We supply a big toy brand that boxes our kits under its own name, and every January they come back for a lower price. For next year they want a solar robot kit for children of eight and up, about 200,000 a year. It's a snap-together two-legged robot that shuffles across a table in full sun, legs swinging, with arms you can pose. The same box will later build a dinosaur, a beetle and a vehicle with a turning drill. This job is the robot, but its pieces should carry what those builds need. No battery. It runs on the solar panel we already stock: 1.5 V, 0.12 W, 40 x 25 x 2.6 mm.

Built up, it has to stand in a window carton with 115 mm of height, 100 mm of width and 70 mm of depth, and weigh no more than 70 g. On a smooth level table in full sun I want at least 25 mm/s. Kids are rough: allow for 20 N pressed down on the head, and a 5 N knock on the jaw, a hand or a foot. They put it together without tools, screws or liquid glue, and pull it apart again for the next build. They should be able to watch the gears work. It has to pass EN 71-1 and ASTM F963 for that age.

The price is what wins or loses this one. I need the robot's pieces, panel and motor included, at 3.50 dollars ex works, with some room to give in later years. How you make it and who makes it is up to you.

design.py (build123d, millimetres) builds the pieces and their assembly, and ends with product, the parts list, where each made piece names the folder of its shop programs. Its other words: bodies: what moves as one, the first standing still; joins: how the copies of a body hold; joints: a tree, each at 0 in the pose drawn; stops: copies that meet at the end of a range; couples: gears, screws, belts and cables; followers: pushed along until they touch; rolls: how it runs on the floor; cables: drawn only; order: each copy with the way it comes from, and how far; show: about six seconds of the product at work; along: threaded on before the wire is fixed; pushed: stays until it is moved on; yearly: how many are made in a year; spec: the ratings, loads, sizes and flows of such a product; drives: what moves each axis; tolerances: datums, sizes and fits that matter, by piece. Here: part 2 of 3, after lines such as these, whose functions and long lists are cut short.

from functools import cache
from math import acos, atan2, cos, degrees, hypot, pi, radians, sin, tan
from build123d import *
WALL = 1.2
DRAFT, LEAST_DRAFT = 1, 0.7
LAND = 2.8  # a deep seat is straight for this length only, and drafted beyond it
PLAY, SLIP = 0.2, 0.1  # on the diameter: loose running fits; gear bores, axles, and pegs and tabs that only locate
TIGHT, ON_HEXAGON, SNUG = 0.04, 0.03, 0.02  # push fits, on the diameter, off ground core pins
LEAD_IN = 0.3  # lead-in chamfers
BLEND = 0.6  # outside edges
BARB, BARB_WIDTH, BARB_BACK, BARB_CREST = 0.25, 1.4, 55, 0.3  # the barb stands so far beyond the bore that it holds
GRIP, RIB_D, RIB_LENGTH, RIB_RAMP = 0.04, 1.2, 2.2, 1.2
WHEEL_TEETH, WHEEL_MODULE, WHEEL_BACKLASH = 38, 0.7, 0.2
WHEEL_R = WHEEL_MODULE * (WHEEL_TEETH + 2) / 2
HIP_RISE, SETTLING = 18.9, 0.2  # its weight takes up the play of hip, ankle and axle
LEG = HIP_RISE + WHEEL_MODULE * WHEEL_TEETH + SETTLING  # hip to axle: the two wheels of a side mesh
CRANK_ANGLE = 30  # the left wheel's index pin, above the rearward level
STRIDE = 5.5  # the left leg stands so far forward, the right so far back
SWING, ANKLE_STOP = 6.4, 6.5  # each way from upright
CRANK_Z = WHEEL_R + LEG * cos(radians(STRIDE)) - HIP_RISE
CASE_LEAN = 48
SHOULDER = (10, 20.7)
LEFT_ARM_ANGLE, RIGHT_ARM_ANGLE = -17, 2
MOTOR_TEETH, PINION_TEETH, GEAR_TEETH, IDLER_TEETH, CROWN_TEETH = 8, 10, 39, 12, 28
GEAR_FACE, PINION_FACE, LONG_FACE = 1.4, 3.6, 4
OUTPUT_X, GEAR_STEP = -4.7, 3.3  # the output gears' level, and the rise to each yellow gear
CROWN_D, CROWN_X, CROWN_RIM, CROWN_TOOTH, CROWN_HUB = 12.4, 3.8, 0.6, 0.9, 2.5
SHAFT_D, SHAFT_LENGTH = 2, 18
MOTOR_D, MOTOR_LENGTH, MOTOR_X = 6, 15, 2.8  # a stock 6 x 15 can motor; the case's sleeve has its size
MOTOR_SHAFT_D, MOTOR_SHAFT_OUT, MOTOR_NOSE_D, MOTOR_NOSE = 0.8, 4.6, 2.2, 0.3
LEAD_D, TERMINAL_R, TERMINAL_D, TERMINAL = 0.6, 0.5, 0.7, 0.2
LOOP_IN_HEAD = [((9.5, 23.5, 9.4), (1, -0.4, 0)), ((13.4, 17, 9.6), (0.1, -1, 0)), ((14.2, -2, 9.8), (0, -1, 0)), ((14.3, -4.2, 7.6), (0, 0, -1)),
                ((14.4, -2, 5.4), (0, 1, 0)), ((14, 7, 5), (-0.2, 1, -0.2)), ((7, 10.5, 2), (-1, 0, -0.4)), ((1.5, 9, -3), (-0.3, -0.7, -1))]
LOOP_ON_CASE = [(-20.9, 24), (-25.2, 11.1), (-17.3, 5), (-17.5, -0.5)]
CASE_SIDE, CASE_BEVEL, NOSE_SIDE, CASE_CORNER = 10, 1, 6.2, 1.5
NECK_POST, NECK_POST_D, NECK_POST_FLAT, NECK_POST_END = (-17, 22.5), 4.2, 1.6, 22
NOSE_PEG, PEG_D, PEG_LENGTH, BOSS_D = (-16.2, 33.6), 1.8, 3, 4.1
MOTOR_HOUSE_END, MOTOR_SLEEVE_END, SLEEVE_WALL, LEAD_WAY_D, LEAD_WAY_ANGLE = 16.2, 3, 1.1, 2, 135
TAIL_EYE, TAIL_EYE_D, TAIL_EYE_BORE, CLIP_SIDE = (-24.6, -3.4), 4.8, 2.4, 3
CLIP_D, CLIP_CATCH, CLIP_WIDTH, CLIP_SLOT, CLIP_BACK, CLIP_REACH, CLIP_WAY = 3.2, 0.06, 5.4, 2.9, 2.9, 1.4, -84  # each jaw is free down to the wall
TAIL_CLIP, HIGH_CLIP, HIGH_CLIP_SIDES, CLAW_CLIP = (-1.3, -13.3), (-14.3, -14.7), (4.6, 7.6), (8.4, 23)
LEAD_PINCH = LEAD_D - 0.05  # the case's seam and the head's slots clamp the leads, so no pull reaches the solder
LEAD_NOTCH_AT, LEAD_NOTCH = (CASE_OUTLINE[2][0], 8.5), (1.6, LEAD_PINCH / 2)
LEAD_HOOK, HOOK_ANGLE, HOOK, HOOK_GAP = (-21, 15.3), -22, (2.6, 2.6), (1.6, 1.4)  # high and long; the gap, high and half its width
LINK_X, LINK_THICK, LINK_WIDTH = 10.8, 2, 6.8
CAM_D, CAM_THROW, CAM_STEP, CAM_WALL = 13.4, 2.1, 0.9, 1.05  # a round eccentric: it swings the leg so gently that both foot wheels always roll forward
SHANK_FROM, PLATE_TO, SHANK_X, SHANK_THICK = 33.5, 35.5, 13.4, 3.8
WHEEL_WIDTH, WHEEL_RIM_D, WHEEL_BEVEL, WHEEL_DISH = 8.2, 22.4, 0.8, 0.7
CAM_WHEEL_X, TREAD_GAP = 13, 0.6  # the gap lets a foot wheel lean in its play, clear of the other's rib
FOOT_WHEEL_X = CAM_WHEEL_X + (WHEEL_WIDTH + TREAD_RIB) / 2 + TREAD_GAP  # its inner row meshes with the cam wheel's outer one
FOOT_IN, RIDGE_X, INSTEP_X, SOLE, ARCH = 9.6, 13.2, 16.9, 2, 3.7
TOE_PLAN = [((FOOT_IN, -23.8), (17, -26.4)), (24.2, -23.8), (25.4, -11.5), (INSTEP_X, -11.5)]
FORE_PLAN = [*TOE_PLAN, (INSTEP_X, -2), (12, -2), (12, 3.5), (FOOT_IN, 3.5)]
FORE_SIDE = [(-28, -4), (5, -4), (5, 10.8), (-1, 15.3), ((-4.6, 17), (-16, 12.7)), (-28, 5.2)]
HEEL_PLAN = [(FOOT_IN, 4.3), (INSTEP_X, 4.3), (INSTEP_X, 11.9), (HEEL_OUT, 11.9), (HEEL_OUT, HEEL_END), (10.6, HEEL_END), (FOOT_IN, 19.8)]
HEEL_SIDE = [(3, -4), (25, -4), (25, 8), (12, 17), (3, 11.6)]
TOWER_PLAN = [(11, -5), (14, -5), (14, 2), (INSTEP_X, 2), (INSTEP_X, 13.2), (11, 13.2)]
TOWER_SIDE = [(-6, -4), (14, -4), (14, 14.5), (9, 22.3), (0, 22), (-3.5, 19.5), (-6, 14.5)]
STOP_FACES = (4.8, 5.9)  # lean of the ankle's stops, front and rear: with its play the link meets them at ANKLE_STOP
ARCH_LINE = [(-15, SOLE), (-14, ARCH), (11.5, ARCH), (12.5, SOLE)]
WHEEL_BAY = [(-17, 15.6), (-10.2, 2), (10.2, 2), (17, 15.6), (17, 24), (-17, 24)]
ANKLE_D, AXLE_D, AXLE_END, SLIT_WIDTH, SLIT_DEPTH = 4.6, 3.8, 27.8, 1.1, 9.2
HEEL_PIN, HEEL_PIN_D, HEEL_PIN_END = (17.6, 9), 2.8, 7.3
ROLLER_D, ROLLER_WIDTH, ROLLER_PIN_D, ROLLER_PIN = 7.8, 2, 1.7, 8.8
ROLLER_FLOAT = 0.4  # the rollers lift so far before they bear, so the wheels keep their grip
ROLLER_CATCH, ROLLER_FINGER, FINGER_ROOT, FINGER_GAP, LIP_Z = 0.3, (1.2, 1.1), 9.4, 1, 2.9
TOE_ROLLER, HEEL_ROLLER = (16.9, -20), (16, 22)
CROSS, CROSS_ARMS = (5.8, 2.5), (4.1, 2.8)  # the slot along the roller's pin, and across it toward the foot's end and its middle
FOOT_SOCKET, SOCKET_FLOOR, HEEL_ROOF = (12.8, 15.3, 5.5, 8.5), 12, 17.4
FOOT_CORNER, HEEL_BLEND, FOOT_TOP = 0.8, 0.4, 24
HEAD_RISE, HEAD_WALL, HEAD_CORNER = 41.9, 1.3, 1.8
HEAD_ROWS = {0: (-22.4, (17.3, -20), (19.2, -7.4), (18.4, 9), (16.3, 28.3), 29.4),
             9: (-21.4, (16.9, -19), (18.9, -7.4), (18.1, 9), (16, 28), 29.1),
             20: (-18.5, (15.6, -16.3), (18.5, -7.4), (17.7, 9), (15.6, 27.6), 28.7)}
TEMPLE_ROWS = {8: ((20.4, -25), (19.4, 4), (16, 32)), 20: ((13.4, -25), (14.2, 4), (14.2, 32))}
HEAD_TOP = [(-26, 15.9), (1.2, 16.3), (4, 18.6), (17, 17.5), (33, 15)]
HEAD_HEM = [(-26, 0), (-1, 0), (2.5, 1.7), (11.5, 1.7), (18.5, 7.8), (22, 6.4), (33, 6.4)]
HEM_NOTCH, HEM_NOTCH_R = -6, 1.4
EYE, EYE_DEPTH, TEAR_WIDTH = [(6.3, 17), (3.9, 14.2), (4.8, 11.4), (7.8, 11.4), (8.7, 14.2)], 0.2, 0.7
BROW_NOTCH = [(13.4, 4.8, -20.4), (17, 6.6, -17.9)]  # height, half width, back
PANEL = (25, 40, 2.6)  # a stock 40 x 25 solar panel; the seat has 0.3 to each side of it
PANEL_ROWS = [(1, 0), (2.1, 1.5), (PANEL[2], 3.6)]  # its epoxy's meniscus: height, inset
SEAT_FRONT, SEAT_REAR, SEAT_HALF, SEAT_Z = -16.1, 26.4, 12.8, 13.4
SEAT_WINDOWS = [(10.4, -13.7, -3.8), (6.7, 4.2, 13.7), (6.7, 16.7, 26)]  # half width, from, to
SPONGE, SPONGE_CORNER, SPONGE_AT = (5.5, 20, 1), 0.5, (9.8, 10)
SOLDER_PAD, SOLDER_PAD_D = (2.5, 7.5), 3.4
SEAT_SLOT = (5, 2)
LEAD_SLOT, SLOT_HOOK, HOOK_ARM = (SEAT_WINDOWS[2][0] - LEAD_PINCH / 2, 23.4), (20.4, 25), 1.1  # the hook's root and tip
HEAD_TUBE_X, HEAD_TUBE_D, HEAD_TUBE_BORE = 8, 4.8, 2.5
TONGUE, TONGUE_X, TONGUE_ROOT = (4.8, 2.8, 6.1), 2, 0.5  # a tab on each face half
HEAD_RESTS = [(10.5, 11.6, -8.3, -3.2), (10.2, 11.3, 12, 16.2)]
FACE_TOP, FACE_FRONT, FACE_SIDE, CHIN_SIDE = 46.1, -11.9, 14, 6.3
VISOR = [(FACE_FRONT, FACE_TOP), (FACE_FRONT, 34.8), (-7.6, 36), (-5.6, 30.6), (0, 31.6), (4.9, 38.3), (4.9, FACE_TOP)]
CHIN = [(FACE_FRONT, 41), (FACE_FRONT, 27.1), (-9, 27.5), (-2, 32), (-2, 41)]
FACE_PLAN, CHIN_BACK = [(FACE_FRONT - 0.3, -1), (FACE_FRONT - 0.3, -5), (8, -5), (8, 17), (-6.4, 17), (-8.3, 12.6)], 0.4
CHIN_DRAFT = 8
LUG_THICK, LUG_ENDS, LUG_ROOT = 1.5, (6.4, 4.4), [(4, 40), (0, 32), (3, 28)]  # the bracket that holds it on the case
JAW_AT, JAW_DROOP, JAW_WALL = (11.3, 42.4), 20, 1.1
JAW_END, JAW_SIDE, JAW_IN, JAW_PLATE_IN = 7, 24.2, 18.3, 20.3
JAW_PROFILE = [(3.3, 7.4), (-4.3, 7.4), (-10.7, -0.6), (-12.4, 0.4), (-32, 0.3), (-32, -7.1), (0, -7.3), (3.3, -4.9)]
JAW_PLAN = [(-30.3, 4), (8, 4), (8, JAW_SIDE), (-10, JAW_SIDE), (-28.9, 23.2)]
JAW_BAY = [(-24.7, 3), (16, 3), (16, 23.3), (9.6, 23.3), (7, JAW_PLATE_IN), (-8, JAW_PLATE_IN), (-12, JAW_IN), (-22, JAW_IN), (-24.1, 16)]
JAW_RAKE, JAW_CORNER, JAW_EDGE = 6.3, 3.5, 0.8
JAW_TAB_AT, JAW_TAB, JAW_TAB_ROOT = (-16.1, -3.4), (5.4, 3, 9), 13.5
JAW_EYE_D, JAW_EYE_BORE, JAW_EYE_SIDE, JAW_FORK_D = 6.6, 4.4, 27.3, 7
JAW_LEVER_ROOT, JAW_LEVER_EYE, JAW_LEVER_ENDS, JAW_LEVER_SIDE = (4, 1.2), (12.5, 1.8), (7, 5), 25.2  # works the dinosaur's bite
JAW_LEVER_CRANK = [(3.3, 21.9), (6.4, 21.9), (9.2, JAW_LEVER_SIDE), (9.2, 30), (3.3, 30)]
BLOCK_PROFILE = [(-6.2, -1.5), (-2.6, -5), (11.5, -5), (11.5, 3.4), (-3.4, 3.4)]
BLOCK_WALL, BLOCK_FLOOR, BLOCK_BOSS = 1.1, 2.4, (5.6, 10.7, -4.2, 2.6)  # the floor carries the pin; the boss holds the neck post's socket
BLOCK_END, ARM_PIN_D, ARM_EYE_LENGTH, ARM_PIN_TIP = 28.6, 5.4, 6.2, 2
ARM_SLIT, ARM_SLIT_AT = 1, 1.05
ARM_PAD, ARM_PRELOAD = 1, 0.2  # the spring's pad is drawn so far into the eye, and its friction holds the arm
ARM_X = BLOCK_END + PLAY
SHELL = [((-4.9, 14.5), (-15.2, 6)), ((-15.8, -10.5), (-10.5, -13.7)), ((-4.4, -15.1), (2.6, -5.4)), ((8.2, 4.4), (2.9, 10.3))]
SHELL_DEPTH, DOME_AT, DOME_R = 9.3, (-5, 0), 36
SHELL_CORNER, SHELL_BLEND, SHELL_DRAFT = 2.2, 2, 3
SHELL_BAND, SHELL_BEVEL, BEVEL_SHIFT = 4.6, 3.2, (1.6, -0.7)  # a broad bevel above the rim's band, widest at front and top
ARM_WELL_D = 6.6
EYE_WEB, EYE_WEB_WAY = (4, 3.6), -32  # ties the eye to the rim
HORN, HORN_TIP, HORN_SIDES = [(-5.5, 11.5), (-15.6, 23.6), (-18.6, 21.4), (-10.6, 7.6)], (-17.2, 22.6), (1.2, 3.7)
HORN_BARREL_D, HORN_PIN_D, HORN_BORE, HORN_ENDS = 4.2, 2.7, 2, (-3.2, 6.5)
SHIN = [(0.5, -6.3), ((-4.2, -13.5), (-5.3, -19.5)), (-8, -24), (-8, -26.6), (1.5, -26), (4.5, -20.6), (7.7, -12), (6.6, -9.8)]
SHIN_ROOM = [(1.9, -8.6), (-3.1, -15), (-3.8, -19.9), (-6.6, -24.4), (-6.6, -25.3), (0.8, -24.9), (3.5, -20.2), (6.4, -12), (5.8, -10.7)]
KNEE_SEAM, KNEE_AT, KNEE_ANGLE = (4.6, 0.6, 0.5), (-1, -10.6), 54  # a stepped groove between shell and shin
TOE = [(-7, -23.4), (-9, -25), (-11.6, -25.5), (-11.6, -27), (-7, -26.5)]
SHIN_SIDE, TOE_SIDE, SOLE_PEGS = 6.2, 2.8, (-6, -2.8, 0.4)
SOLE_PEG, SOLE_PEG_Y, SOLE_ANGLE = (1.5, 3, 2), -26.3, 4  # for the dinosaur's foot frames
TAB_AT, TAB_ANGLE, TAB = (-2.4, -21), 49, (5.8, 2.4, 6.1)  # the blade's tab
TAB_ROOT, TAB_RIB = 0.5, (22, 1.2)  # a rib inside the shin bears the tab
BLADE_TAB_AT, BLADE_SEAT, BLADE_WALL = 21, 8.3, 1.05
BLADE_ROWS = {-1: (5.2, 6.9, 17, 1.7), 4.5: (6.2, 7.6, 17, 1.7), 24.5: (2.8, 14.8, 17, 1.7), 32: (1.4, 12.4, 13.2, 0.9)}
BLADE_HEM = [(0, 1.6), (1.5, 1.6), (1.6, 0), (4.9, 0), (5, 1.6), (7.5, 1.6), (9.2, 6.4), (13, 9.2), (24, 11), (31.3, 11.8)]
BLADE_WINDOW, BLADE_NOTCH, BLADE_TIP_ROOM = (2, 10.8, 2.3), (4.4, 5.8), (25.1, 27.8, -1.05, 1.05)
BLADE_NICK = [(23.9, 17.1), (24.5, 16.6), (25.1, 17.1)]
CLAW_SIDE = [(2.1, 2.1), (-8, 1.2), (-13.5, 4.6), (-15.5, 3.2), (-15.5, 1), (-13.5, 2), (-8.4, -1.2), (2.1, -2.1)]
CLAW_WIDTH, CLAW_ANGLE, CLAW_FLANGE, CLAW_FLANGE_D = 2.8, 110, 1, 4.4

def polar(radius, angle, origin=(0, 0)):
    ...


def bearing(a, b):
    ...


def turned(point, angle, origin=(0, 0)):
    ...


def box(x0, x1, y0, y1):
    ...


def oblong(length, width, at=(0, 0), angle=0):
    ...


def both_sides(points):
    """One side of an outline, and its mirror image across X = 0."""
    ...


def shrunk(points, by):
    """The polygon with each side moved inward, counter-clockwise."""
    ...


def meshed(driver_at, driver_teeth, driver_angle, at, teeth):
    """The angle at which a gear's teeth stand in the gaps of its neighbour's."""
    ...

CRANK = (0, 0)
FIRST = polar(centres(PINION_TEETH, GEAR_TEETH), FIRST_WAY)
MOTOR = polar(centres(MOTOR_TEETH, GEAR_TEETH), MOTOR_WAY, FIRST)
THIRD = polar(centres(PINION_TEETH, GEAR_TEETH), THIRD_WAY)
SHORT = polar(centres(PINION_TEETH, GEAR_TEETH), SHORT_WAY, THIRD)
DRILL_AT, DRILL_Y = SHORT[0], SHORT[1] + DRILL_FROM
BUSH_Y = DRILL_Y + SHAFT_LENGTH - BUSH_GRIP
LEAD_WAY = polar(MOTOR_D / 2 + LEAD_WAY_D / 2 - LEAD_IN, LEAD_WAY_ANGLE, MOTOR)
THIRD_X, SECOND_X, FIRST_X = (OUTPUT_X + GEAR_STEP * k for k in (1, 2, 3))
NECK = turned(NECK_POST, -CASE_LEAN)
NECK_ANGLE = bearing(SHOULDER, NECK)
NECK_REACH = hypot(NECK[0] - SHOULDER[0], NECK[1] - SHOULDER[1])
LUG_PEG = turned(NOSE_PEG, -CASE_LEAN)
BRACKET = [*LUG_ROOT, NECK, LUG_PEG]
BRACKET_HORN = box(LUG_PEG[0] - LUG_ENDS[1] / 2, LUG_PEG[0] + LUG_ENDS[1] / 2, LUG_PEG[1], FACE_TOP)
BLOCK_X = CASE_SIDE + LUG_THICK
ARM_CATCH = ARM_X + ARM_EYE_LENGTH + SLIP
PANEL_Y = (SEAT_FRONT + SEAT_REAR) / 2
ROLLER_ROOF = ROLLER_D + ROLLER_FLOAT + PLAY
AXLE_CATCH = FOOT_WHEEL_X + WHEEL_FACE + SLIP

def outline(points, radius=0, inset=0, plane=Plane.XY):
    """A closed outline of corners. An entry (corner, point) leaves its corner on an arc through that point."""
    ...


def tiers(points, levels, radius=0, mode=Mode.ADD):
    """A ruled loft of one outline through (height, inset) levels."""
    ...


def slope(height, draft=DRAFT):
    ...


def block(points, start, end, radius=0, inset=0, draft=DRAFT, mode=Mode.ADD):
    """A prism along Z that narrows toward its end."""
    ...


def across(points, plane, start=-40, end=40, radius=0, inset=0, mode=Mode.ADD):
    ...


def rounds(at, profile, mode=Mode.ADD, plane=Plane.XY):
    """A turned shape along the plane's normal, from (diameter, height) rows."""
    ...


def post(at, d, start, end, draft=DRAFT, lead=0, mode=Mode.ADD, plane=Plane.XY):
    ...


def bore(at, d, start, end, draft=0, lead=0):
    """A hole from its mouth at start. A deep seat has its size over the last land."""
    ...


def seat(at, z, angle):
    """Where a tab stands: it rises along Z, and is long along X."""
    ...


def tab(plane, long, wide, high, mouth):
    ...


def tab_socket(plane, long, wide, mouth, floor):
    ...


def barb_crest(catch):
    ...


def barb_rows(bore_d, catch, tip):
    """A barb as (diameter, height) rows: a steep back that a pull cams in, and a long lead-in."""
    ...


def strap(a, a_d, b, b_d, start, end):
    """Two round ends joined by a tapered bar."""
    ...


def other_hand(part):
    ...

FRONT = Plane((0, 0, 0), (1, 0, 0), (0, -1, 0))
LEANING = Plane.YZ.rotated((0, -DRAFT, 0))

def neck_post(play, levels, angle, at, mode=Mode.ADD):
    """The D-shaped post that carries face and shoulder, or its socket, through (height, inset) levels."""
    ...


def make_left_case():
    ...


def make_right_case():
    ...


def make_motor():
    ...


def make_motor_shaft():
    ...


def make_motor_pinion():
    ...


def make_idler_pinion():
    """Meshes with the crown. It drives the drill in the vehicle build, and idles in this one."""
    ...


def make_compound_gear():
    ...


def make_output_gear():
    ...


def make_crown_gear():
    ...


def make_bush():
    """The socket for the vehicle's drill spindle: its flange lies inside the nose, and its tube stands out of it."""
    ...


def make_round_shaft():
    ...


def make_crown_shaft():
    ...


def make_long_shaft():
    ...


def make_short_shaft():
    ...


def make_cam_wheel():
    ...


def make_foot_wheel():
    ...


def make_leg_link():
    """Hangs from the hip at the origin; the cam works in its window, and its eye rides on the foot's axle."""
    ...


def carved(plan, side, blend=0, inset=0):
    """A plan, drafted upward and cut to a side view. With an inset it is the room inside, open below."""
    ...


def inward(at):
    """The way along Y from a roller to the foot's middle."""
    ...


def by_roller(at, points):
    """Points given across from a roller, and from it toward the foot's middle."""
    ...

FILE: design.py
def foot_rooms(inset):
    """The hollows of toe, instep and heel, round the rollers' housings."""
    housing = ROLLER_WIDTH / 2 + 0.3 + 0.85 * inset
    with BuildPart() as rooms:
        add(carved([*TOE_PLAN, (INSTEP_X, -3.8), (FOOT_IN, -3.8)], FORE_SIDE, 0, inset))
        add(carved([(FOOT_IN, HEEL_PLAN[3][1]), *HEEL_PLAN[3:]], HEEL_SIDE, 0, inset))
        across(WHEEL_BAY, LEANING, INSTEP_X - inset, 40, inset=-inset, mode=Mode.SUBTRACT)
        for at in (TOE_ROLLER, HEEL_ROLLER):
            for points in (oblong(30, CROSS[1] + 1.6 * inset), box(-housing, housing, -ROLLER_D, 0)):
                block(by_roller(at, points), 14, -2, draft=LEAST_DRAFT, mode=Mode.SUBTRACT)
        block(box(FOOT_IN, INSTEP_X, HEEL_PLAN[0][1], TOWER_PLAN[-1][1]), 0, SOCKET_FLOOR - inset, 0.5, inset)
        block(box(TOWER_PLAN[0][0], INSTEP_X, FOOT_SOCKET[3], TOWER_PLAN[-1][1]), 0, HEEL_ROOF - inset, 0.3, inset + 0.1)
    return rooms.part


def roller_pocket(at, mode):
    block(oblong(ROLLER_WIDTH + 2 * PLAY, ROLLER_D + 2 * PLAY, at), ROLLER_ROOF, 0, draft=-DRAFT, mode=mode)


def finger_room(at, more, mode):
    wide, back = ROLLER_WIDTH / 2 + PLAY + ROLLER_FINGER[0] + FINGER_GAP, CROSS[1] / 2 + ROLLER_FINGER[1] + FINGER_GAP
    block(by_roller(at, box(-wide, wide, ROLLER_PIN_D / 2, back)), FINGER_ROOT + more, 0, 0, -more, -LEAST_DRAFT, mode)


def cross_window(at, mode):
    wide = ROLLER_WIDTH / 2 + PLAY
    block(oblong(*CROSS, at), LIP_Z, 20, draft=-DRAFT, mode=mode)
    block(by_roller(at, box(-wide, wide, -CROSS_ARMS[0], CROSS_ARMS[1])), ROLLER_ROOF, 20, draft=-DRAFT, mode=mode)


def roller_seat(at):
    """A cross slot: the roller's pin bears in a cheek at each end, and two sprung fingers keep it from dropping out."""
    half, wide = ROLLER_PIN_D / 2 + PLAY / 2, ROLLER_WIDTH / 2 + PLAY
    face, back = CROSS[1] / 2, CROSS[1] / 2 + ROLLER_FINGER[1]
    lip = ROLLER_PIN_D - half - ROLLER_CATCH
    block(by_roller(at, oblong(ROLLER_PIN + 2 * PLAY, 2 * half)), ROLLER_D / 2 + ROLLER_PIN_D / 2 + ROLLER_FLOAT, 0, draft=0, mode=Mode.SUBTRACT)
    finger_room(at, 0, Mode.SUBTRACT)
    side = [(back - slope(FINGER_ROOT - SOLE), SOLE), (back, FINGER_ROOT + 0.1), (face - 0.1, FINGER_ROOT + 0.1), (face - 0.1, LIP_Z), (lip, LIP_Z), (lip, LIP_Z - 0.2), (half + 0.1, SOLE)]
    for way in (-1, 1):
        across([(at[1] + inward(at) * v, z) for v, z in side], Plane.YZ, *sorted(at[0] + way * u for u in (wide - 0.1, wide + ROLLER_FINGER[0])))
    cross_window(at, Mode.SUBTRACT)
    roller_pocket(at, Mode.SUBTRACT)


@cache
def make_left_foot():
    gap = LINK_WIDTH / 2 + PLAY / 2
    axle, rise = (0, WHEEL_R), FOOT_TOP - WHEEL_R
    with BuildPart() as barbs:
        rounds(axle, [(AXLE_D - SLIP, AXLE_CATCH - SLIP), *barb_rows(AXLE_D + SLIP, AXLE_CATCH, AXLE_END)], plane=Plane.YZ)
        block(box(AXLE_CATCH - 1, AXLE_END + 1, -AXLE_D, AXLE_D), WHEEL_R - BARB_WIDTH / 2, WHEEL_R + BARB_WIDTH / 2, draft=0, mode=Mode.INTERSECT)
    with BuildPart() as foot:
        add(carved(FORE_PLAN, FORE_SIDE, BLEND))
        add(carved(HEEL_PLAN, HEEL_SIDE, HEEL_BLEND))
        add(carved(TOWER_PLAN, TOWER_SIDE, BLEND))
        across(WHEEL_BAY, LEANING, INSTEP_X - 0.05, 40, mode=Mode.SUBTRACT)
        across(ARCH_LINE, Plane.YZ, mode=Mode.SUBTRACT)
        # the link's eye stands in a waisted slot, whose faces stop the ankle
        slot = [(0, RIDGE_X - slope(WHEEL_R), -gap - slope(WHEEL_R), gap + slope(WHEEL_R)), (WHEEL_R, RIDGE_X, -gap, gap),
                (FOOT_TOP, RIDGE_X - slope(rise), -gap - slope(rise, STOP_FACES[0]), gap + slope(rise, STOP_FACES[1]))]
        loft([outline(box(x, 30, front, rear), plane=Plane.XY.offset(z)) for z, x, front, rear in slot], ruled=True, mode=Mode.SUBTRACT)
        add(foot_rooms(WALL), mode=Mode.SUBTRACT)
        block(box(*FOOT_SOCKET), FOOT_TOP, SOCKET_FLOOR, mode=Mode.SUBTRACT)  # socket, for the beetle build
        for at in (TOE_ROLLER, HEEL_ROLLER):
            roller_seat(at)
        # split axle: the link's eye passes over its barb, and the wheel snaps behind it
        shoulder = FOOT_WHEEL_X - SLIP
        rounds(axle, [(ANKLE_D, RIDGE_X - 0.8), (ANKLE_D, shoulder), (AXLE_D, shoulder), (AXLE_D, AXLE_END - LEAD_IN), (AXLE_D - 2 * LEAD_IN, AXLE_END)], plane=Plane.YZ)
        add(barbs.part)
        tiers(box(AXLE_END - SLIT_DEPTH, 30, -SLIT_WIDTH / 2, SLIT_WIDTH / 2), [(WHEEL_R - 3, -slope(3)), (WHEEL_R, 0), (WHEEL_R + 3, -slope(3))], mode=Mode.SUBTRACT)
        post(HEEL_PIN, HEEL_PIN_D, FOOT_IN + 1, HEEL_PIN_END, 0, LEAD_IN, plane=Plane.YZ)
    return foot.part


def make_right_foot():
    with BuildPart() as foot:
        add(make_left_foot())
        mirror(about=Plane.YZ, mode=Mode.REPLACE)
    return foot.part


def make_roller():
    with BuildPart() as roller:
        Cylinder(ROLLER_D / 2, ROLLER_WIDTH)
        fillet(roller.edges().filter_by(GeomType.CIRCLE), LEAD_IN)
        for way in (-1, 1):
            post((0, 0), ROLLER_PIN_D, 0, way * ROLLER_PIN / 2, 0, LEAD_IN / 2)
    return roller.part


# Head

def head_body(inset=0):
    """The skull before its top and hem are cut: bowed brow, flat cheeks, temples that lean in."""
    def left(point):
        return -point[0], point[1]

    def plan(z, brow, corner, cheek, flank, rear, nape):
        sides = [(left(corner), (0, brow)), corner, (cheek, flank), (rear, (0, nape)), (left(rear), left(flank)), left(cheek)]
        return outline(sides, max(HEAD_CORNER - inset, 0.5), inset, Plane.XY.offset(z))

    def temples(z, front, middle, rear):
        return outline([(front, middle), rear, (left(rear), left(middle)), left(front)], 0, inset * 1.1, Plane.XY.offset(z))

    low, high = TEMPLE_ROWS.values()
    under = [(a[0] + (a[0] - b[0]) * 0.75, a[1]) for a, b in zip(low, high)]
    with BuildPart() as body:
        loft([plan(z, *row) for z, row in HEAD_ROWS.items()])
        loft([temples(-1, *under), temples(20, *high)], ruled=True, mode=Mode.INTERSECT)
    return body.part


def head_room(inset):
    with BuildPart() as room:
        add(head_body(inset))
        split(bisect_by=Plane.XY.offset(SEAT_Z - inset * WALL / HEAD_WALL), keep=Keep.BOTTOM)
    return room.part


def make_head():
    under, foot = SEAT_Z - WALL, FACE_TOP - HEAD_RISE
    slot, (root, tip) = LEAD_SLOT[0] - LEAD_PINCH / 2, SLOT_HOOK
    hook = [(slot + 1, root), (slot - HOOK_ARM, root), (slot - HOOK_ARM, tip), (slot - LEAD_IN, tip), (slot, tip - 2 * LEAD_IN), (slot, root + HOOK_ARM), (slot + 1, root + HOOK_ARM)]
    with BuildPart() as marks:  # the dinosaur's eye and the line below it
        across(EYE, Plane.YZ)
        across(oblong(TEAR_WIDTH, 13, (EYE[0][0] + 0.3, 5.5), 3), Plane.YZ)
        add(head_body(EYE_DEPTH), mode=Mode.SUBTRACT)
    with BuildPart() as head:
        add(head_body())
        front, step, crest, middle, rear = HEAD_TOP
        sky = outline([front, step, (crest, middle), rear, (rear[0], 25), (front[0], 25)], plane=Plane.YZ)
        extrude(sky, amount=25, both=True, mode=Mode.SUBTRACT)
        fillet([e for e in head.edges(Select.NEW) if e.bounding_box().min.Z > front[1] and not e.bounding_box().size.Y < 0.01], BLEND)
        add(marks.part, mode=Mode.SUBTRACT)
        add(head_room(HEAD_WALL), mode=Mode.SUBTRACT)
        across([*HEAD_HEM, (HEAD_HEM[-1][0], -2), (HEAD_HEM[0][0], -2)], Plane.YZ, mode=Mode.SUBTRACT)
        post((HEM_NOTCH, 0), 2 * HEM_NOTCH_R, -25, 25, 0, mode=Mode.SUBTRACT, plane=Plane.YZ)
        loft([outline(box(-w, w, HEAD_TOP[0][0], y), plane=Plane.XY.offset(z)) for z, w, y in BROW_NOTCH], ruled=True, mode=Mode.SUBTRACT)
        # panel seat
        block(box(-SEAT_HALF, SEAT_HALF, SEAT_FRONT, SEAT_REAR), SEAT_Z, 21, 0.4, draft=-DRAFT, mode=Mode.SUBTRACT)
        for half, start, end in SEAT_WINDOWS:
            block(box(-half, half, start, end), under - 0.5, SEAT_Z, 0.4, draft=0, mode=Mode.SUBTRACT)
        for way in (-1, 1):
            x, y = way * SPONGE_AT[0], SPONGE_AT[1]
            for end in (-1, 1):
                block(oblong(SPONGE[0], 1, (x, y + end * (SPONGE[1] / 2 + 0.8))), SEAT_Z, SEAT_Z + 0.5, draft=0)
            block([(way * u, v) for u, v in hook], under, SEAT_Z, draft=0)
            for rest in HEAD_RESTS:
                block([(way * u, v) for u, v in box(*rest)], foot, under, draft=-LEAST_DRAFT)
            post((way * HEAD_TUBE_X, 0), HEAD_TUBE_D, under, foot)
            bore((way * HEAD_TUBE_X, 0), HEAD_TUBE_BORE, foot, under, LEAST_DRAFT)
        # a socket for the tongue of each face half
        block(oblong(2 * TONGUE_X + TONGUE[1], TONGUE[0]), under, foot, 0.5, -WALL - 0.1)
        for way in (-1, 1):
            tab_socket(seat((way * TONGUE_X, 0), foot - TONGUE_ROOT, 90), *TONGUE[:2], TONGUE_ROOT, under - foot + TONGUE_ROOT)
        block(oblong(*SEAT_SLOT), under, SEAT_Z, 0.3, draft=0, mode=Mode.SUBTRACT)
    return head.part


def make_sponge():
    with BuildPart() as sponge:
        extrude(outline(oblong(*SPONGE[:2]), SPONGE_CORNER), amount=SPONGE[2])
    return sponge.part


def make_solar_panel():
    with BuildPart() as panel:
        plan = oblong(*PANEL[:2])
        extrude(outline(plan), amount=PANEL_ROWS[0][0])
        loft([outline(plan, 0, inset, Plane.XY.offset(z)) for z, inset in PANEL_ROWS])
        for way in (-1, 1):
            post((way * SOLDER_PAD[0], SOLDER_PAD[1] - PANEL_Y), SOLDER_PAD_D, 0, -0.8, 35)
    return panel.part


def face_body(inset=0):
    with BuildPart() as chin:
        block(CHIN, 0, CHIN_SIDE - inset, 0, inset, CHIN_DRAFT)
        across([(y + CHIN_BACK, x) for y, x in FACE_PLAN], FRONT, -60, 0, inset=inset, mode=Mode.INTERSECT)
    with BuildPart() as body:
        block(VISOR, 0, FACE_SIDE - inset, 0, inset)
        across(FACE_PLAN, FRONT, -60, 0, inset=inset, mode=Mode.INTERSECT)
        add(chin.part)
    return body.part


@cache
def make_left_face():
    with BuildPart() as face:
        add(face_body())
        strap(NECK, LUG_ENDS[0], LUG_PEG, LUG_ENDS[1], CASE_SIDE, BLOCK_X)
        for plate in (BRACKET, BRACKET_HORN):
            block(plate, CASE_SIDE, BLOCK_X, draft=0)
        add(face_body(WALL), mode=Mode.SUBTRACT)
        bore(NECK, NECK_POST_D + SLIP + 2 * GRIP, CASE_SIDE, BLOCK_X, lead=LEAD_IN)
        post(LUG_PEG, PEG_D, CASE_SIDE, CASE_SIDE - PEG_LENGTH + 0.5, 0, LEAD_IN)
        tab(seat(turned(JAW_TAB_AT, JAW_DROOP, JAW_AT), JAW_TAB_ROOT, JAW_DROOP), *JAW_TAB, JAW_IN - JAW_TAB_ROOT)
        tab(Plane((0, FACE_TOP - TONGUE_ROOT, TONGUE_X), (1, 0, 0), (0, 1, 0)), *TONGUE, TONGUE_ROOT)
    return face.part


def make_right_face():
    return other_hand(make_left_face())


def jaw_body(inset=0, forked=False):
    with BuildPart() as body:
        block(JAW_PROFILE, JAW_END - bool(inset), JAW_SIDE + 1, JAW_EDGE, inset, LEAST_DRAFT)
        with BuildSketch(FRONT.offset(-10)) as plan:
            Polygon(*shrunk([(x - slope(10, JAW_RAKE), z) for x, z in JAW_PLAN], inset), align=None)
            fillet(plan.vertices().sort_by_distance(JAW_PLAN[-1])[0], JAW_CORNER - inset)
        extrude(amount=20, dir=(slope(1, JAW_RAKE), -1, 0), mode=Mode.INTERSECT)
        if not inset:
            fillet([e for e in body.edges(Select.NEW) if e.bounding_box().max.Z > JAW_END + 1], BLEND)
        if forked:
            half = JAW_FORK_D / 2 + 1.15 * inset
            fork = [((0, half), (-half, 0)), (0, -half), (10, -half), (10, half)]
            block(fork, JAW_IN, JAW_SIDE + 1, draft=-LEAST_DRAFT, mode=Mode.SUBTRACT)
    return body.part


def jaw_half(forked):
    with BuildPart() as room:
        add(jaw_body(JAW_WALL, forked))
        block(box(JAW_BAY[0][0] - 1.1, JAW_BAY[-2][0] + 0.6, -10, 10), JAW_SIDE, JAW_END - 2, mode=Mode.SUBTRACT)
    with BuildPart() as jaw:
        add(jaw_body(0, forked))
        add(room.part, mode=Mode.SUBTRACT)
        block(oblong(JAW_TAB[0] + 2 * WALL, 6, JAW_TAB_AT), JAW_SIDE - 1.2, JAW_IN - 1)
        if not forked:
            strap(JAW_LEVER_ROOT, JAW_LEVER_ENDS[0], JAW_LEVER_EYE, JAW_LEVER_ENDS[1], JAW_PLATE_IN, JAW_LEVER_SIDE)
            across(JAW_LEVER_CRANK, FRONT, mode=Mode.SUBTRACT)
            post((0, 0), JAW_EYE_D + 0.2, JAW_PLATE_IN, JAW_EYE_SIDE, lead=LEAD_IN)
            bore((0, 0), JAW_EYE_BORE, JAW_EYE_SIDE, JAW_PLATE_IN, LEAST_DRAFT)
            bore(JAW_LEVER_EYE, HORN_PIN_D, JAW_LEVER_SIDE, JAW_PLATE_IN)
        across(JAW_BAY, FRONT, mode=Mode.SUBTRACT)
        tab_socket(seat(JAW_TAB_AT, JAW_TAB_ROOT, 0), *JAW_TAB[:2], JAW_IN - JAW_TAB_ROOT, JAW_TAB[2])
    return jaw.part


def make_left_jaw():
    return jaw_half(False)


def make_right_jaw():
    return other_hand(jaw_half(True))


# Arms

def block_body(inset=0):
    with BuildPart() as body:
        block(BLOCK_PROFILE, BLOCK_X, BLOCK_END - inset * BLOCK_FLOOR / BLOCK_WALL, BLEND, inset, LEAST_DRAFT)
    return body.part


def barb_window(mode):
    """An opening under the barb, for the steel that forms it"""
    start = ARM_PIN_D / 2 - PLAY
    block(box(start, start + 1.3, -BARB_WIDTH / 2 - PLAY, BARB_WIDTH / 2 + PLAY), BLOCK_END - BLOCK_FLOOR - 0.1, barb_crest(ARM_CATCH), draft=LEAST_DRAFT, mode=mode)


@cache
def make_left_shoulder():
    catch, tip = ARM_CATCH, ARM_CATCH + ARM_PIN_TIP
    socket, angle, pin = (NECK_REACH, 0), -CASE_LEAN - NECK_ANGLE, ARM_PIN_D - SLIP
    pad, root = ARM_PIN_D + 2 * ARM_PRELOAD, pin + 2 * slope(catch - LAND - BLOCK_END, LEAST_DRAFT)
    with BuildPart() as spring:
        rounds((0, 0), [(pin - 1, catch - ARM_PAD - 0.5), (pad, catch - ARM_PAD), (pad, catch + SLIP), *barb_rows(pad - SLIP, catch, tip)[1:]])
        block(box(ARM_SLIT_AT, ARM_PIN_D, -BARB_WIDTH / 2, BARB_WIDTH / 2), BLOCK_END, tip + 1, draft=0, mode=Mode.INTERSECT)
    with BuildPart() as shoulder:
        add(block_body())
        add(block_body(BLOCK_WALL), mode=Mode.SUBTRACT)
        block(box(*BLOCK_BOSS), BLOCK_END - 1, BLOCK_X, 0, -0.05, LEAST_DRAFT)
        neck_post(SLIP, [(BLOCK_X, -LEAD_IN), (BLOCK_X + LEAD_IN, 0), (BLOCK_END - BLOCK_WALL, 0)], angle, socket, Mode.SUBTRACT)
        # split pin: the pad on its thin side springs against the arm's eye, so the arm stays where it is set
        rounds((0, 0), [(root + 2 * LEAD_IN, BLOCK_END), (root, BLOCK_END + LEAD_IN), (pin, catch - LAND), (pin, catch), (pin - 0.1, tip - LEAD_IN), (pin - 2 * LEAD_IN - 0.1, tip)])
        barb_window(Mode.SUBTRACT)
        add(spring.part)
        block(oblong(ARM_SLIT, 7, (ARM_SLIT_AT, 0)), BLOCK_END, tip, draft=-LEAST_DRAFT, mode=Mode.SUBTRACT)
    return shoulder.part


def make_right_shoulder():
    return other_hand(make_left_shoulder())


def shell_body(inset=0):
    band, corner = SHELL_BAND - inset / 3, max(SHELL_CORNER - inset, 1)
    levels = [((0, 0, 0), inset), ((0, 0, band), inset + slope(band, SHELL_DRAFT)), ((*BEVEL_SHIFT, SHELL_DEPTH + 1 - inset / 3), inset + SHELL_BEVEL)]
    with BuildPart() as body:
        loft([outline(SHELL, corner, by, Plane(origin)) for origin, by in levels], ruled=True)
        if not inset:
            fillet(body.edges().group_by(Axis.Z)[2], SHELL_BLEND)
        with Locations((*DOME_AT, SHELL_DEPTH - DOME_R)):
            Sphere(DOME_R - inset, rotation=(0, 90, 0), mode=Mode.INTERSECT)
        if not inset:
            fillet(body.faces().filter_by(GeomType.SPHERE)[0].outer_wire().edges(), SHELL_BLEND)
    return body.part


@cache
def make_left_arm():
    with BuildPart() as room:
        add(shell_body(WALL))
        rounds((0, 0), [(ARM_PIN_D + 2.6, 0), (ARM_PIN_D + 2.8, ARM_EYE_LENGTH - 2), (ARM_WELL_D + 2.2, ARM_EYE_LENGTH - 1), (ARM_WELL_D + 2.4, SHELL_DEPTH)], Mode.SUBTRACT)
        block(oblong(*EYE_WEB, polar(EYE_WEB[0], EYE_WEB_WAY), EYE_WEB_WAY), 0, SHELL_DEPTH, draft=-DRAFT, mode=Mode.SUBTRACT)
    with BuildPart() as tab_rib:
        block(oblong(*TAB_RIB, TAB_AT, TAB_ANGLE), SHIN_SIDE - 1, SHIN_SIDE / 4)
        block(SHIN_ROOM, 0, SHIN_SIDE, 0, -0.2, 0, Mode.INTERSECT)
    with BuildPart() as arm:
        add(shell_body())
        block(HORN, *HORN_SIDES, 0.3)
        rounds(HORN_TIP, [(HORN_BARREL_D - 0.2, HORN_ENDS[0]), (HORN_BARREL_D, HORN_SIDES[0]), (HORN_BARREL_D - 0.1, HORN_SIDES[1] + 0.1)])
        post(HORN_TIP, HORN_PIN_D, HORN_SIDES[1], HORN_ENDS[1], 0, LEAD_IN)
        bore(HORN_TIP, HORN_BORE, HORN_ENDS[0], HORN_SIDES[1] - 1, DRAFT)
        tiers(SHIN, [(0, 0), (SHIN_SIDE - BLEND, slope(SHIN_SIDE)), (SHIN_SIDE, BLEND)], 0.8)
        for way in (-1, 1):
            at = turned((way * (KNEE_SEAM[0] / 2 - LEAD_IN), way * KNEE_SEAM[1] / 3), KNEE_ANGLE, KNEE_AT)
            block(oblong(*KNEE_SEAM[:2], at, KNEE_ANGLE), SHIN_SIDE - KNEE_SEAM[2], SHELL_DEPTH, draft=-DRAFT, mode=Mode.SUBTRACT)
        block(TOE, 0, TOE_SIDE, 0.3)
        for x in SOLE_PEGS:
            block(oblong(*SOLE_PEG[:2], (x, SOLE_PEG_Y), SOLE_ANGLE), 0, SOLE_PEG[2], 0.4)
        add(room.part, mode=Mode.SUBTRACT)
        block(SHIN_ROOM, 0, SHIN_SIDE - 1.1, 0.3, mode=Mode.SUBTRACT)
        add(tab_rib.part)
        tab(seat(TAB_AT, SHIN_SIDE - TAB_ROOT, TAB_ANGLE), *TAB, TAB_ROOT)
        # eye, at the floor of a well that hides the pin's barb
        bore((0, 0), ARM_WELL_D + 0.2, SHELL_DEPTH + 1, ARM_EYE_LENGTH, DRAFT)
        bore((0, 0), ARM_PIN_D, 0, ARM_EYE_LENGTH, lead=LEAD_IN)
    return arm.part


def make_right_arm():
    return other_hand(make_left_arm())


def blade_body(inset=0):
    def section(x, half, crease, ridge, flat):
        side = [(half - inset + slope(crease + 1), -1), (half - inset, crease - inset / 3), (max(flat - 0.8 * inset, 0.3), ridge - inset)]
        return outline(both_sides(side), plane=Plane.YZ.offset(x))

    rows = list(BLADE_ROWS.items())[:3 if inset else 4]
    end = BLADE_TAB_AT - TAB[0] / 2 - inset if inset else BLADE_HEM[-1][0] + 0.2
    with BuildPart() as body:
        loft([section(x, *row) for x, row in rows], ruled=True)
        across([(inset - 0.1, -1), (end, -1), (end - 0.5, 18), (inset + 0.5, 18)], FRONT, mode=Mode.INTERSECT)
    return body.part


def make_blade():
    socket = oblong(*TAB[:2], (BLADE_TAB_AT, 0))
    ridge = BLADE_ROWS[4.5][2]
    with BuildPart() as blade:
        add(blade_body())
        add(blade_body(BLADE_WALL), mode=Mode.SUBTRACT)
        across([(-2, BLADE_HEM[0][1]), *BLADE_HEM[1:], (34, BLADE_HEM[-1][1]), (34, -2), (-2, -2)], FRONT, mode=Mode.SUBTRACT)
        block(box(BLADE_WINDOW[0], BLADE_WINDOW[1], -BLADE_WINDOW[2] / 2, BLADE_WINDOW[2] / 2), ridge - 3, ridge, draft=0, mode=Mode.SUBTRACT)
        across(oblong(BLADE_NOTCH[0], 2 * BLADE_NOTCH[1]), Plane.YZ, -1, 2, mode=Mode.SUBTRACT)
        across(BLADE_NICK, FRONT, mode=Mode.SUBTRACT)
        block(socket, BLADE_SEAT + 4, BLADE_SEAT, 0.3, -WALL - 0.2)
        tab_socket(seat((BLADE_TAB_AT, 0), BLADE_SEAT - TAB_ROOT, 0), *TAB[:2], TAB_ROOT, TAB[2] + 1)
        block(box(*BLADE_TIP_ROOM), BLADE_SEAT + 2, ridge - 3, 0.3, mode=Mode.SUBTRACT)
    return blade.part


@cache
def make_left_claw():
    """The pin lies along X, from the case's seam outward."""
    with BuildPart() as claw:
        across(CLAW_SIDE, Plane.YZ, CLIP_SIDE + 0.1, CLIP_SIDE + 0.1 + CLAW_WIDTH, 0.4)
        rounds((0, 0), [(CLAW_FLANGE_D, 0.1), (CLAW_FLANGE_D, CLAW_FLANGE), (CLIP_D + TIGHT, CLAW_FLANGE), (CLIP_D + TIGHT, CLIP_SIDE + 1)], plane=Plane.YZ)
    return claw.part


def make_right_claw():
    with BuildPart() as claw:
        add(make_left_claw())
        mirror(about=Plane.YZ, mode=Mode.REPLACE)
    return claw.part


# Places

def spot(x, at):
    return x, at[0], CRANK_Z + at[1]

def beside(x, at=(0, 0), angle=0, flipped=False):
    """A piece that is drawn in side view: its X back, Y up and Z along x; flipped turns it over for the right side."""
    return Location(Plane(spot(x, at), (0, 1, 0), (1, 0, 0))) * Rot(0, 0, angle) * Rot(0, 180 * flipped, 0)


def in_case(x, at, angle=0):
    return beside(x, turned(at, -CASE_LEAN), angle - CASE_LEAN)


def case_spot(x, at):
    return spot(x, turned(at, -CASE_LEAN))


def on_drill(y, angle=0):
    """A piece on the drill drive's shaft, its Z toward the nose."""
    return in_case(0, (DRILL_AT, y)) * Location(Plane((0, 0, 0), (0, 0, 1), (0, 1, 0))) * Rot(0, 0, angle)


def axle_of(side):
    return polar(LEG, -90 - side * STRIDE, (0, HIP_RISE))


def roller_of(side, at):
    return side * at[0], axle_of(side)[0] + at[1], ROLLER_D / 2


def foot_wheel_of(side):
    return beside(side * FOOT_WHEEL_X, axle_of(side), meshed(CRANK, WHEEL_TEETH, CRANK_ANGLE, axle_of(side), WHEEL_TEETH), side < 0)


def blade_of(side, arm_angle):
    return (beside(side * ARM_X, SHOULDER, arm_angle) * Location((*TAB_AT, side * SHIN_SIDE), (0, 0, TAB_ANGLE))
            * Rot(90 - 90 * side, 0, 0) * Pos(-BLADE_TAB_AT, 0, -BLADE_SEAT))


HEAD_Z = CRANK_Z + HEAD_RISE
CRANK_TURN = CRANK_ANGLE + CASE_LEAN
THIRD_TURN = meshed(CRANK, GEAR_TEETH, CRANK_TURN, THIRD, PINION_TEETH)
SECOND_TURN = meshed(THIRD, GEAR_TEETH, THIRD_TURN, CRANK, PINION_TEETH)
FIRST_TURN = meshed(CRANK, GEAR_TEETH, SECOND_TURN, FIRST, PINION_TEETH)
MOTOR_TURN = meshed(FIRST, GEAR_TEETH, FIRST_TURN, MOTOR, MOTOR_TEETH)
SHORT_TURN = meshed(THIRD, PINION_TEETH, THIRD_TURN, SHORT, GEAR_TEETH)
IDLER_TURN = (180 - (SHORT_TURN - 90) * CROWN_TEETH) / IDLER_TEETH
CLAW_PLACE = Location(case_spot(0, CLAW_CLIP), (CLAW_ANGLE, 0, 0))

if __name__ == "__main__":
    compound_gear, output_gear, round_shaft = make_compound_gear(), make_output_gear(), make_round_shaft()
    cam_wheel, foot_wheel, leg_link, roller = make_cam_wheel(), make_foot_wheel(), make_leg_link(), make_roller()
    blade, sponge = make_blade(), make_sponge()
    assembly = Compound(children=[
        in_case(0, CRANK) * make_right_case(),  # Right case-1
        in_case(0, CRANK) * make_left_case(),  # Left case-1
        in_case(MOTOR_X, MOTOR) * make_motor(),  # Motor-1
        in_case(MOTOR_X, MOTOR) * make_motor_shaft(),  # Motor shaft-1
        in_case(MOTOR_X + MOTOR_SHAFT_OUT - LONG_FACE, MOTOR, MOTOR_TURN) * make_motor_pinion(),  # Motor pinion-1
        *[in_case(0, at) * round_shaft for at in (FIRST, THIRD)],  # Round shaft
        on_drill(DRILL_Y + SHAFT_LENGTH / 2) * make_crown_shaft(),  # Crown shaft-1
        in_case(FIRST_X, FIRST, FIRST_TURN) * compound_gear,  # Compound gear-1
        in_case(SECOND_X, CRANK, SECOND_TURN) * compound_gear,  # Compound gear-2
        in_case(THIRD_X, THIRD, THIRD_TURN) * compound_gear,  # Compound gear-3
        in_case(0, CRANK, CRANK_TURN) * make_long_shaft(),  # Long shaft-1
        in_case(OUTPUT_X, CRANK, CRANK_TURN) * output_gear,  # Output gear-1
        in_case(0, SHORT, SHORT_TURN) * make_short_shaft(),  # Short shaft-1
        in_case(OUTPUT_X, SHORT, SHORT_TURN) * output_gear,  # Output gear-2
        on_drill(DRILL_Y, IDLER_TURN) * make_idler_pinion(),  # Idler pinion-1
        on_drill(BUSH_Y) * make_bush(),  # Bush-1
        in_case(CROWN_X, SHORT, SHORT_TURN) * make_crown_gear(),  # Crown gear-1
        CLAW_PLACE * make_right_claw(),  # Right claw-1
        CLAW_PLACE * make_left_claw(),  # Left claw-1
        *[beside(side * CAM_WHEEL_X, CRANK, CRANK_ANGLE, side < 0) * cam_wheel for side in (1, -1)],  # Cam wheel
        *[beside(side * LINK_X, (0, HIP_RISE), -side * STRIDE, side < 0) * leg_link for side in (1, -1)],  # Leg link
        Pos(0, axle_of(1)[0], 0) * make_left_foot(),  # Left foot-1
        Pos(0, axle_of(-1)[0], 0) * make_right_foot(),  # Right foot-1
        *[foot_wheel_of(side) * foot_wheel for side in (1, -1)],  # Foot wheel
        *[Location(roller_of(side, at), (0, 90, 0)) * roller for side in (1, -1) for at in (TOE_ROLLER, HEEL_ROLLER)],  # Roller
        beside(0) * make_left_face(),  # Left face-1
        beside(0) * make_right_face(),  # Right face-1
        beside(0, JAW_AT, JAW_DROOP) * make_left_jaw(),  # Left jaw-1
        beside(0, JAW_AT, JAW_DROOP) * make_right_jaw(),  # Right jaw-1
        Pos(0, 0, HEAD_Z) * make_head(),  # Head-1
        *[Pos(side * SPONGE_AT[0], SPONGE_AT[1], HEAD_Z + SEAT_Z) * sponge for side in (1, -1)],  # Sponge
        Pos(0, PANEL_Y, HEAD_Z + SEAT_Z + SPONGE[2]) * make_solar_panel(),  # Solar panel-1
        beside(0, SHOULDER, NECK_ANGLE) * make_left_shoulder(),  # Left shoulder-1
        beside(0, SHOULDER, NECK_ANGLE) * make_right_shoulder(),  # Right shoulder-1
        beside(ARM_X, SHOULDER, LEFT_ARM_ANGLE) * make_left_arm(),  # Left arm-1
        beside(-ARM_X, SHOULDER, RIGHT_ARM_ANGLE) * make_right_arm(),  # Right arm-1
        blade_of(1, LEFT_ARM_ANGLE) * blade,  # Blade-1
        blade_of(-1, RIGHT_ARM_ANGLE) * blade,  # Blade-2
    ])

GREEN, SMOKE, SMOKE_CLEAR = "#9acd1e plastic", "#45423e smoked plastic", "#45423e smoked clear plastic"
MOTOR_UNIT = "solar DC motor 6 x 15, shaft 0.8, 1.5 V 45 mA, 6700 rpm"
STAGE, MOTOR_STAGE = GEAR_TEETH / PINION_TEETH, GEAR_TEETH / MOTOR_TEETH
RATIO, EFFICIENCY = MOTOR_STAGE * STAGE ** 3, 0.87 ** 4
# The motor idles on 10 mA and gives 1.4 mN m an ampere: 0.05 mN m at its 45 mA, and 0.1 stalled on the panel's 80 mA.
# At the crank that is 8.3 and 17 mN m, and 23 rpm. Walking takes about 4.
RATED, STALL = (round(torque * RATIO * EFFICIENCY / 1000, 4) for torque in (0.05, 0.1))
CRANK_SPEED = round(6700 * 6 / RATIO)
NOSE_WAY = [0, *polar(1, 90 - CASE_LEAN)]
PRESS, KNOCK = 20, 5  # newtons: a child presses the head on, or knocks a limb
SIDES = (("left", "Left", 1, 1), ("right", "Right", -1, 2))
ROLLERS = [(f"{name} {end} roller", f"{name} foot", f"Roller-{2 * n - 1 + k}", roller_of(side, at))
           for name, _, side, n in SIDES for k, (end, at) in enumerate((("toe", TOE_ROLLER), ("heel", HEEL_ROLLER)))]


def made(material, finish, *names):
    return {name: {"folder": name.lower().replace(" ", "_"), "material": material, "finish": finish} for name in names}


def hinge(name, on, moves, at, **more):
    return {"name": name, "type": "hinge", "on": on, "moves": moves, "at": list(at), "axis": [1, 0, 0], **more}


def mesh(follows, drive, ratio, follower, driver):
    return {"follows": follows, "drive": drive, "ratio": -ratio, "between": [follower, driver]}


def put(copies, side=1, travel=30, way=None):
    return {"put": [copies] if isinstance(copies, str) else copies, "from": way or [side, 0, 0], "travel": travel}


def leg_angle(side, turn):
    """How far back the cam has swung that side's leg from where it is drawn, when the crank has turned so far."""
    back, up = polar(-side * CAM_THROW, CRANK_ANGLE + turn)
    return degrees(atan2(back, HIP_RISE - up)) + side * STRIDE


def lead_run(side):
    """From a solder pad, through the head's hook, down the case's front, in at its seam and round to the motor's end."""
    def in_head(x, y, z, way):
        return ["torso", [side * x, y, HEAD_Z + z], [side * way[0], *way[1:]]]

    def on_case(x, at, along, way):
        return ["torso", list(case_spot(x, at)), [along, *turned(way, -CASE_LEAN)]]

    apart = side * (LEAD_D + 0.1) / 2
    channel, terminal = polar(apart, LEAD_WAY_ANGLE - 90, LEAD_WAY), polar(side * TERMINAL_R, LEAD_WAY_ANGLE - 90, MOTOR)
    back, gap = MOTOR_X - MOTOR_LENGTH - TERMINAL, SEAT_Z + SPONGE[2] / 2
    bend = 3 * LEAD_D + 0.1
    return [in_head(SOLDER_PAD[0], SOLDER_PAD[1] + 1, gap, (0, 1, 0)), in_head(LEAD_SLOT[0], LEAD_SLOT[1] - bend, gap, (0, 1, 0)),
            in_head(*LEAD_SLOT, gap - bend, (0, 0, -1)), *(in_head(*at, way) for at, way in LOOP_IN_HEAD),
            on_case(apart, LOOP_ON_CASE[0], 0, (-0.25, -1)), on_case(apart, turned((-HOOK_GAP[0] / 2, 0), HOOK_ANGLE, LEAD_HOOK), 0, polar(1, HOOK_ANGLE - 90)),
            on_case(apart, LOOP_ON_CASE[1], 0, (-0.1, -1)), *(on_case(0, (LEAD_NOTCH_AT[0] + x, LEAD_NOTCH_AT[1] + apart), 0, (1, 0)) for x in (0, WALL)),
            on_case(apart, LOOP_ON_CASE[2], 0, (0, -1)), on_case(apart, LOOP_ON_CASE[3], 0, (-0.3, -1)),
            on_case(-MOTOR_SLEEVE_END, channel, -1, (0, 0)), on_case(back, channel, -1, (0, 0)),
            on_case(back - bend, [(a + b) / 2 for a, b in zip(channel, terminal)], 0, polar(1, bearing(channel, terminal))), on_case(back, terminal, 1, (0, 0))]


product = {
    "name": "Solar transforming robot kit, biped build",
    "yearly": 200000,
    "pieces": {
        **made("ABS", GREEN, "Head", "Left jaw", "Right jaw", "Left shoulder", "Right shoulder", "Left arm", "Right arm", "Blade",
               "Left foot", "Right foot", "Roller", "Left claw", "Right claw", "Bush"),
        **made("ABS", SMOKE_CLEAR, "Left case", "Right case"),
        **made("ABS", SMOKE, "Left face", "Right face", "Cam wheel", "Foot wheel"),
        **made("acetal (POM)", SMOKE, "Leg link"),  # a knock at the sole or a press on one leg would bend ABS
        **made("acetal (POM)", "white plastic", "Motor pinion", "Idler pinion", "Output gear"),
        **made("acetal (POM)", "#f2b81c plastic", "Compound gear"),
        **made("acetal (POM)", "#e0401c plastic", "Crown gear"),
        **made("cold-heading steel C10C", "nickel", "Round shaft", "Crown shaft", "Long shaft", "Short shaft"),
        **made("foam", "white foam", "Sponge"),
        "Motor": {"bought": MOTOR_UNIT, "material": "steel, nickel plated", "finish": "nickel", "grams": 1.9},
        "Motor shaft": {"bought": MOTOR_UNIT, "material": "stainless steel", "finish": "steel", "grams": 0.06},
        "Solar panel": {"bought": "small solar panel 1.5 V 0.12 W, 40 x 25 x 2.6, epoxy", "material": "silicon, fibreglass and epoxy", "finish": "#0c0e1c plastic", "grams": 3.8},
    },
    "bodies": {
        "torso": ["Right case-1", "Left case-1"],  # the small claws count with it, though a finger can swing them in their clips
        "rotor": ["Motor shaft-1", "Motor pinion-1"],
        "first gear": ["Compound gear-1"], "second gear": ["Compound gear-2"], "third gear": ["Compound gear-3"],
        "crank": ["Long shaft-1", "Output gear-1", "Cam wheel-1", "Cam wheel-2"],
        "short output": ["Short shaft-1", "Output gear-2", "Crown gear-1"],
        "crown": ["Crown shaft-1", "Idler pinion-1", "Bush-1"],  # the drill drive, which the crown gear turns
        **{f"{name} leg": [f"Leg link-{n}"] for name, _, _, n in SIDES},
        **{f"{name} foot": [f"{hand} foot-1"] for name, hand, _, _ in SIDES},
        **{f"{name} wheel": [f"Foot wheel-{n}"] for name, _, _, n in SIDES},
        **{f"{name} arm": [f"{hand} arm-1", f"Blade-{n}"] for name, hand, _, n in SIDES},
        **{name: [copy] for name, _, copy, _ in ROLLERS},
    },
    "joins": [
        ["Left case-1", "Right case-1", "press"], ["Motor-1", "Right case-1", "press"], ["Motor pinion-1", "Motor shaft-1", "press"],
        *[[copy, "Right case-1", "press"] for copy in ("Round shaft-1", "Round shaft-2")],
        *[[copy, "Crown shaft-1", "press"] for copy in ("Idler pinion-1", "Bush-1")],
        *[[copy, "Short shaft-1", "press"] for copy in ("Output gear-2", "Crown gear-1")],
        ["Output gear-1", "Long shaft-1", "press"],
        *[join for _, hand, _, n in SIDES for join in (
            [f"Cam wheel-{n}", "Long shaft-1", "press"],  # its bead in the shaft's groove keeps it from creeping off
            [f"{hand} claw-1", f"{hand} case-1", "snap"], [f"{hand} shoulder-1", f"{hand} case-1", "press"],  # the shoulder traps the face's bracket
            [f"{hand} jaw-1", f"{hand} face-1", "press"], ["Head-1", f"{hand} face-1", "press"], [f"Blade-{n}", f"{hand} arm-1", "press"],
            [f"Sponge-{n}", "Head-1", "glue"], ["Solar panel-1", f"Sponge-{n}", "glue"],  # the sponge is self-adhesive on both faces
            [f"{hand} arm-1", f"{hand} shoulder-1", "snap"], [f"Foot wheel-{n}", f"{hand} foot-1", "snap"],
            [f"Roller-{2 * n - 1}", f"{hand} foot-1", "snap"], [f"Roller-{2 * n}", f"{hand} foot-1", "snap"])],
    ],
    "joints": [
        hinge("crank", "torso", "crank", case_spot(0, CRANK)),
        hinge("third gear", "torso", "third gear", case_spot(THIRD_X, THIRD)),
        hinge("second gear", "torso", "second gear", case_spot(SECOND_X, CRANK)),
        hinge("first gear", "torso", "first gear", case_spot(FIRST_X, FIRST)),
        hinge("rotor", "torso", "rotor", case_spot(MOTOR_X, MOTOR)),
        hinge("short output", "torso", "short output", case_spot(0, SHORT)),
        hinge("crown", "torso", "crown", case_spot(0, (DRILL_AT, DRILL_Y + SHAFT_LENGTH / 2)), axis=NOSE_WAY),
        *[joint for name, hand, side, _ in SIDES for joint in (
            hinge(f"{name} hip", "torso", f"{name} leg", spot(side * CASE_SIDE, (0, HIP_RISE)), range=[side * STRIDE - SWING, side * STRIDE + SWING]),
            # The ankles are free, and one alone goes from stop to stop only when the robot is picked up. On the floor both feet stay flat:
            # the torso's weight keeps it back against the leading foot's stop, so it nods 6 degrees at each step.
            hinge(f"{name} ankle", f"{name} leg", f"{name} foot", spot(side * (SHANK_X + SHANK_THICK / 2), axle_of(side)),
                  range=[-side * STRIDE - ANKLE_STOP, -side * STRIDE + ANKLE_STOP], lifted=True),
            hinge(f"{name} wheel", f"{name} foot", f"{name} wheel", spot(side * (FOOT_WHEEL_X + WHEEL_WIDTH / 2), axle_of(side))),
            hinge(f"{name} shoulder", "torso", f"{name} arm", spot(side * (ARM_X + ARM_EYE_LENGTH / 2), SHOULDER), holds_by=[f"{hand} shoulder-1", f"{hand} arm-1"]))],
        *[hinge(name, foot, name, at) for name, foot, _, at in ROLLERS],
    ],
    "stops": [{"joint": f"{name} ankle", "at": way * ANKLE_STOP - side * STRIDE, "between": [f"{hand} foot-1", f"Leg link-{n}"]}
              for name, hand, side, n in SIDES for way in (-1, 1)],
    "couples": [
        mesh("third gear", "crank", STAGE, "Compound gear-3", "Output gear-1"),
        mesh("second gear", "third gear", STAGE, "Compound gear-2", "Compound gear-3"),
        mesh("first gear", "second gear", STAGE, "Compound gear-1", "Compound gear-2"),
        mesh("rotor", "first gear", MOTOR_STAGE, "Motor pinion-1", "Compound gear-1"),
        mesh("short output", "third gear", 1 / STAGE, "Output gear-2", "Compound gear-3"),
        mesh("crown", "short output", CROWN_TEETH / IDLER_TEETH, "Idler pinion-1", "Crown gear-1"),
    ],
    # Each cam swings its link both ways. Each cam wheel's teeth drive the foot wheel, 1 to 1 over a whole turn, and faster or slower as the leg swings.
    "followers": [{"joint": f"{name} {joint}", "between": [f"{piece}-{n}", f"Cam wheel-{n}"], "pushed": True}
                  for joint, piece in (("hip", "Leg link"), ("wheel", "Foot wheel")) for name, _, _, n in SIDES],
    # Both foot wheels drive. Each rolls 4 to 25 mm a radian of the crank, the one fast while the other is slow, so the robot waddles 25 degrees
    "rolls": {"along": [0, -1, 0], "driven_by": "left wheel",
              "wheels": [["left wheel", "Foot wheel-1"], *[[name, copy] for name, _, copy, _ in ROLLERS]]},
    "drives": [{"joint": "crank", "by": ["Motor-1", "Motor shaft-1"], "rated": RATED, "peak": STALL, "speed": CRANK_SPEED}],
    # One rail: the solar panel, 1.5 V and 80 mA in full sun, which is also all that the stalled motor can draw.
    # The red lead joins its + pad to the motor, the black lead its - pad. There is no driver, switch or sensor: shade stops it.
    "cables": [{"d": LEAD_D, "finish": finish, "through": lead_run(side)} for side, finish in ((1, "red plastic"), (-1, "black plastic"))],
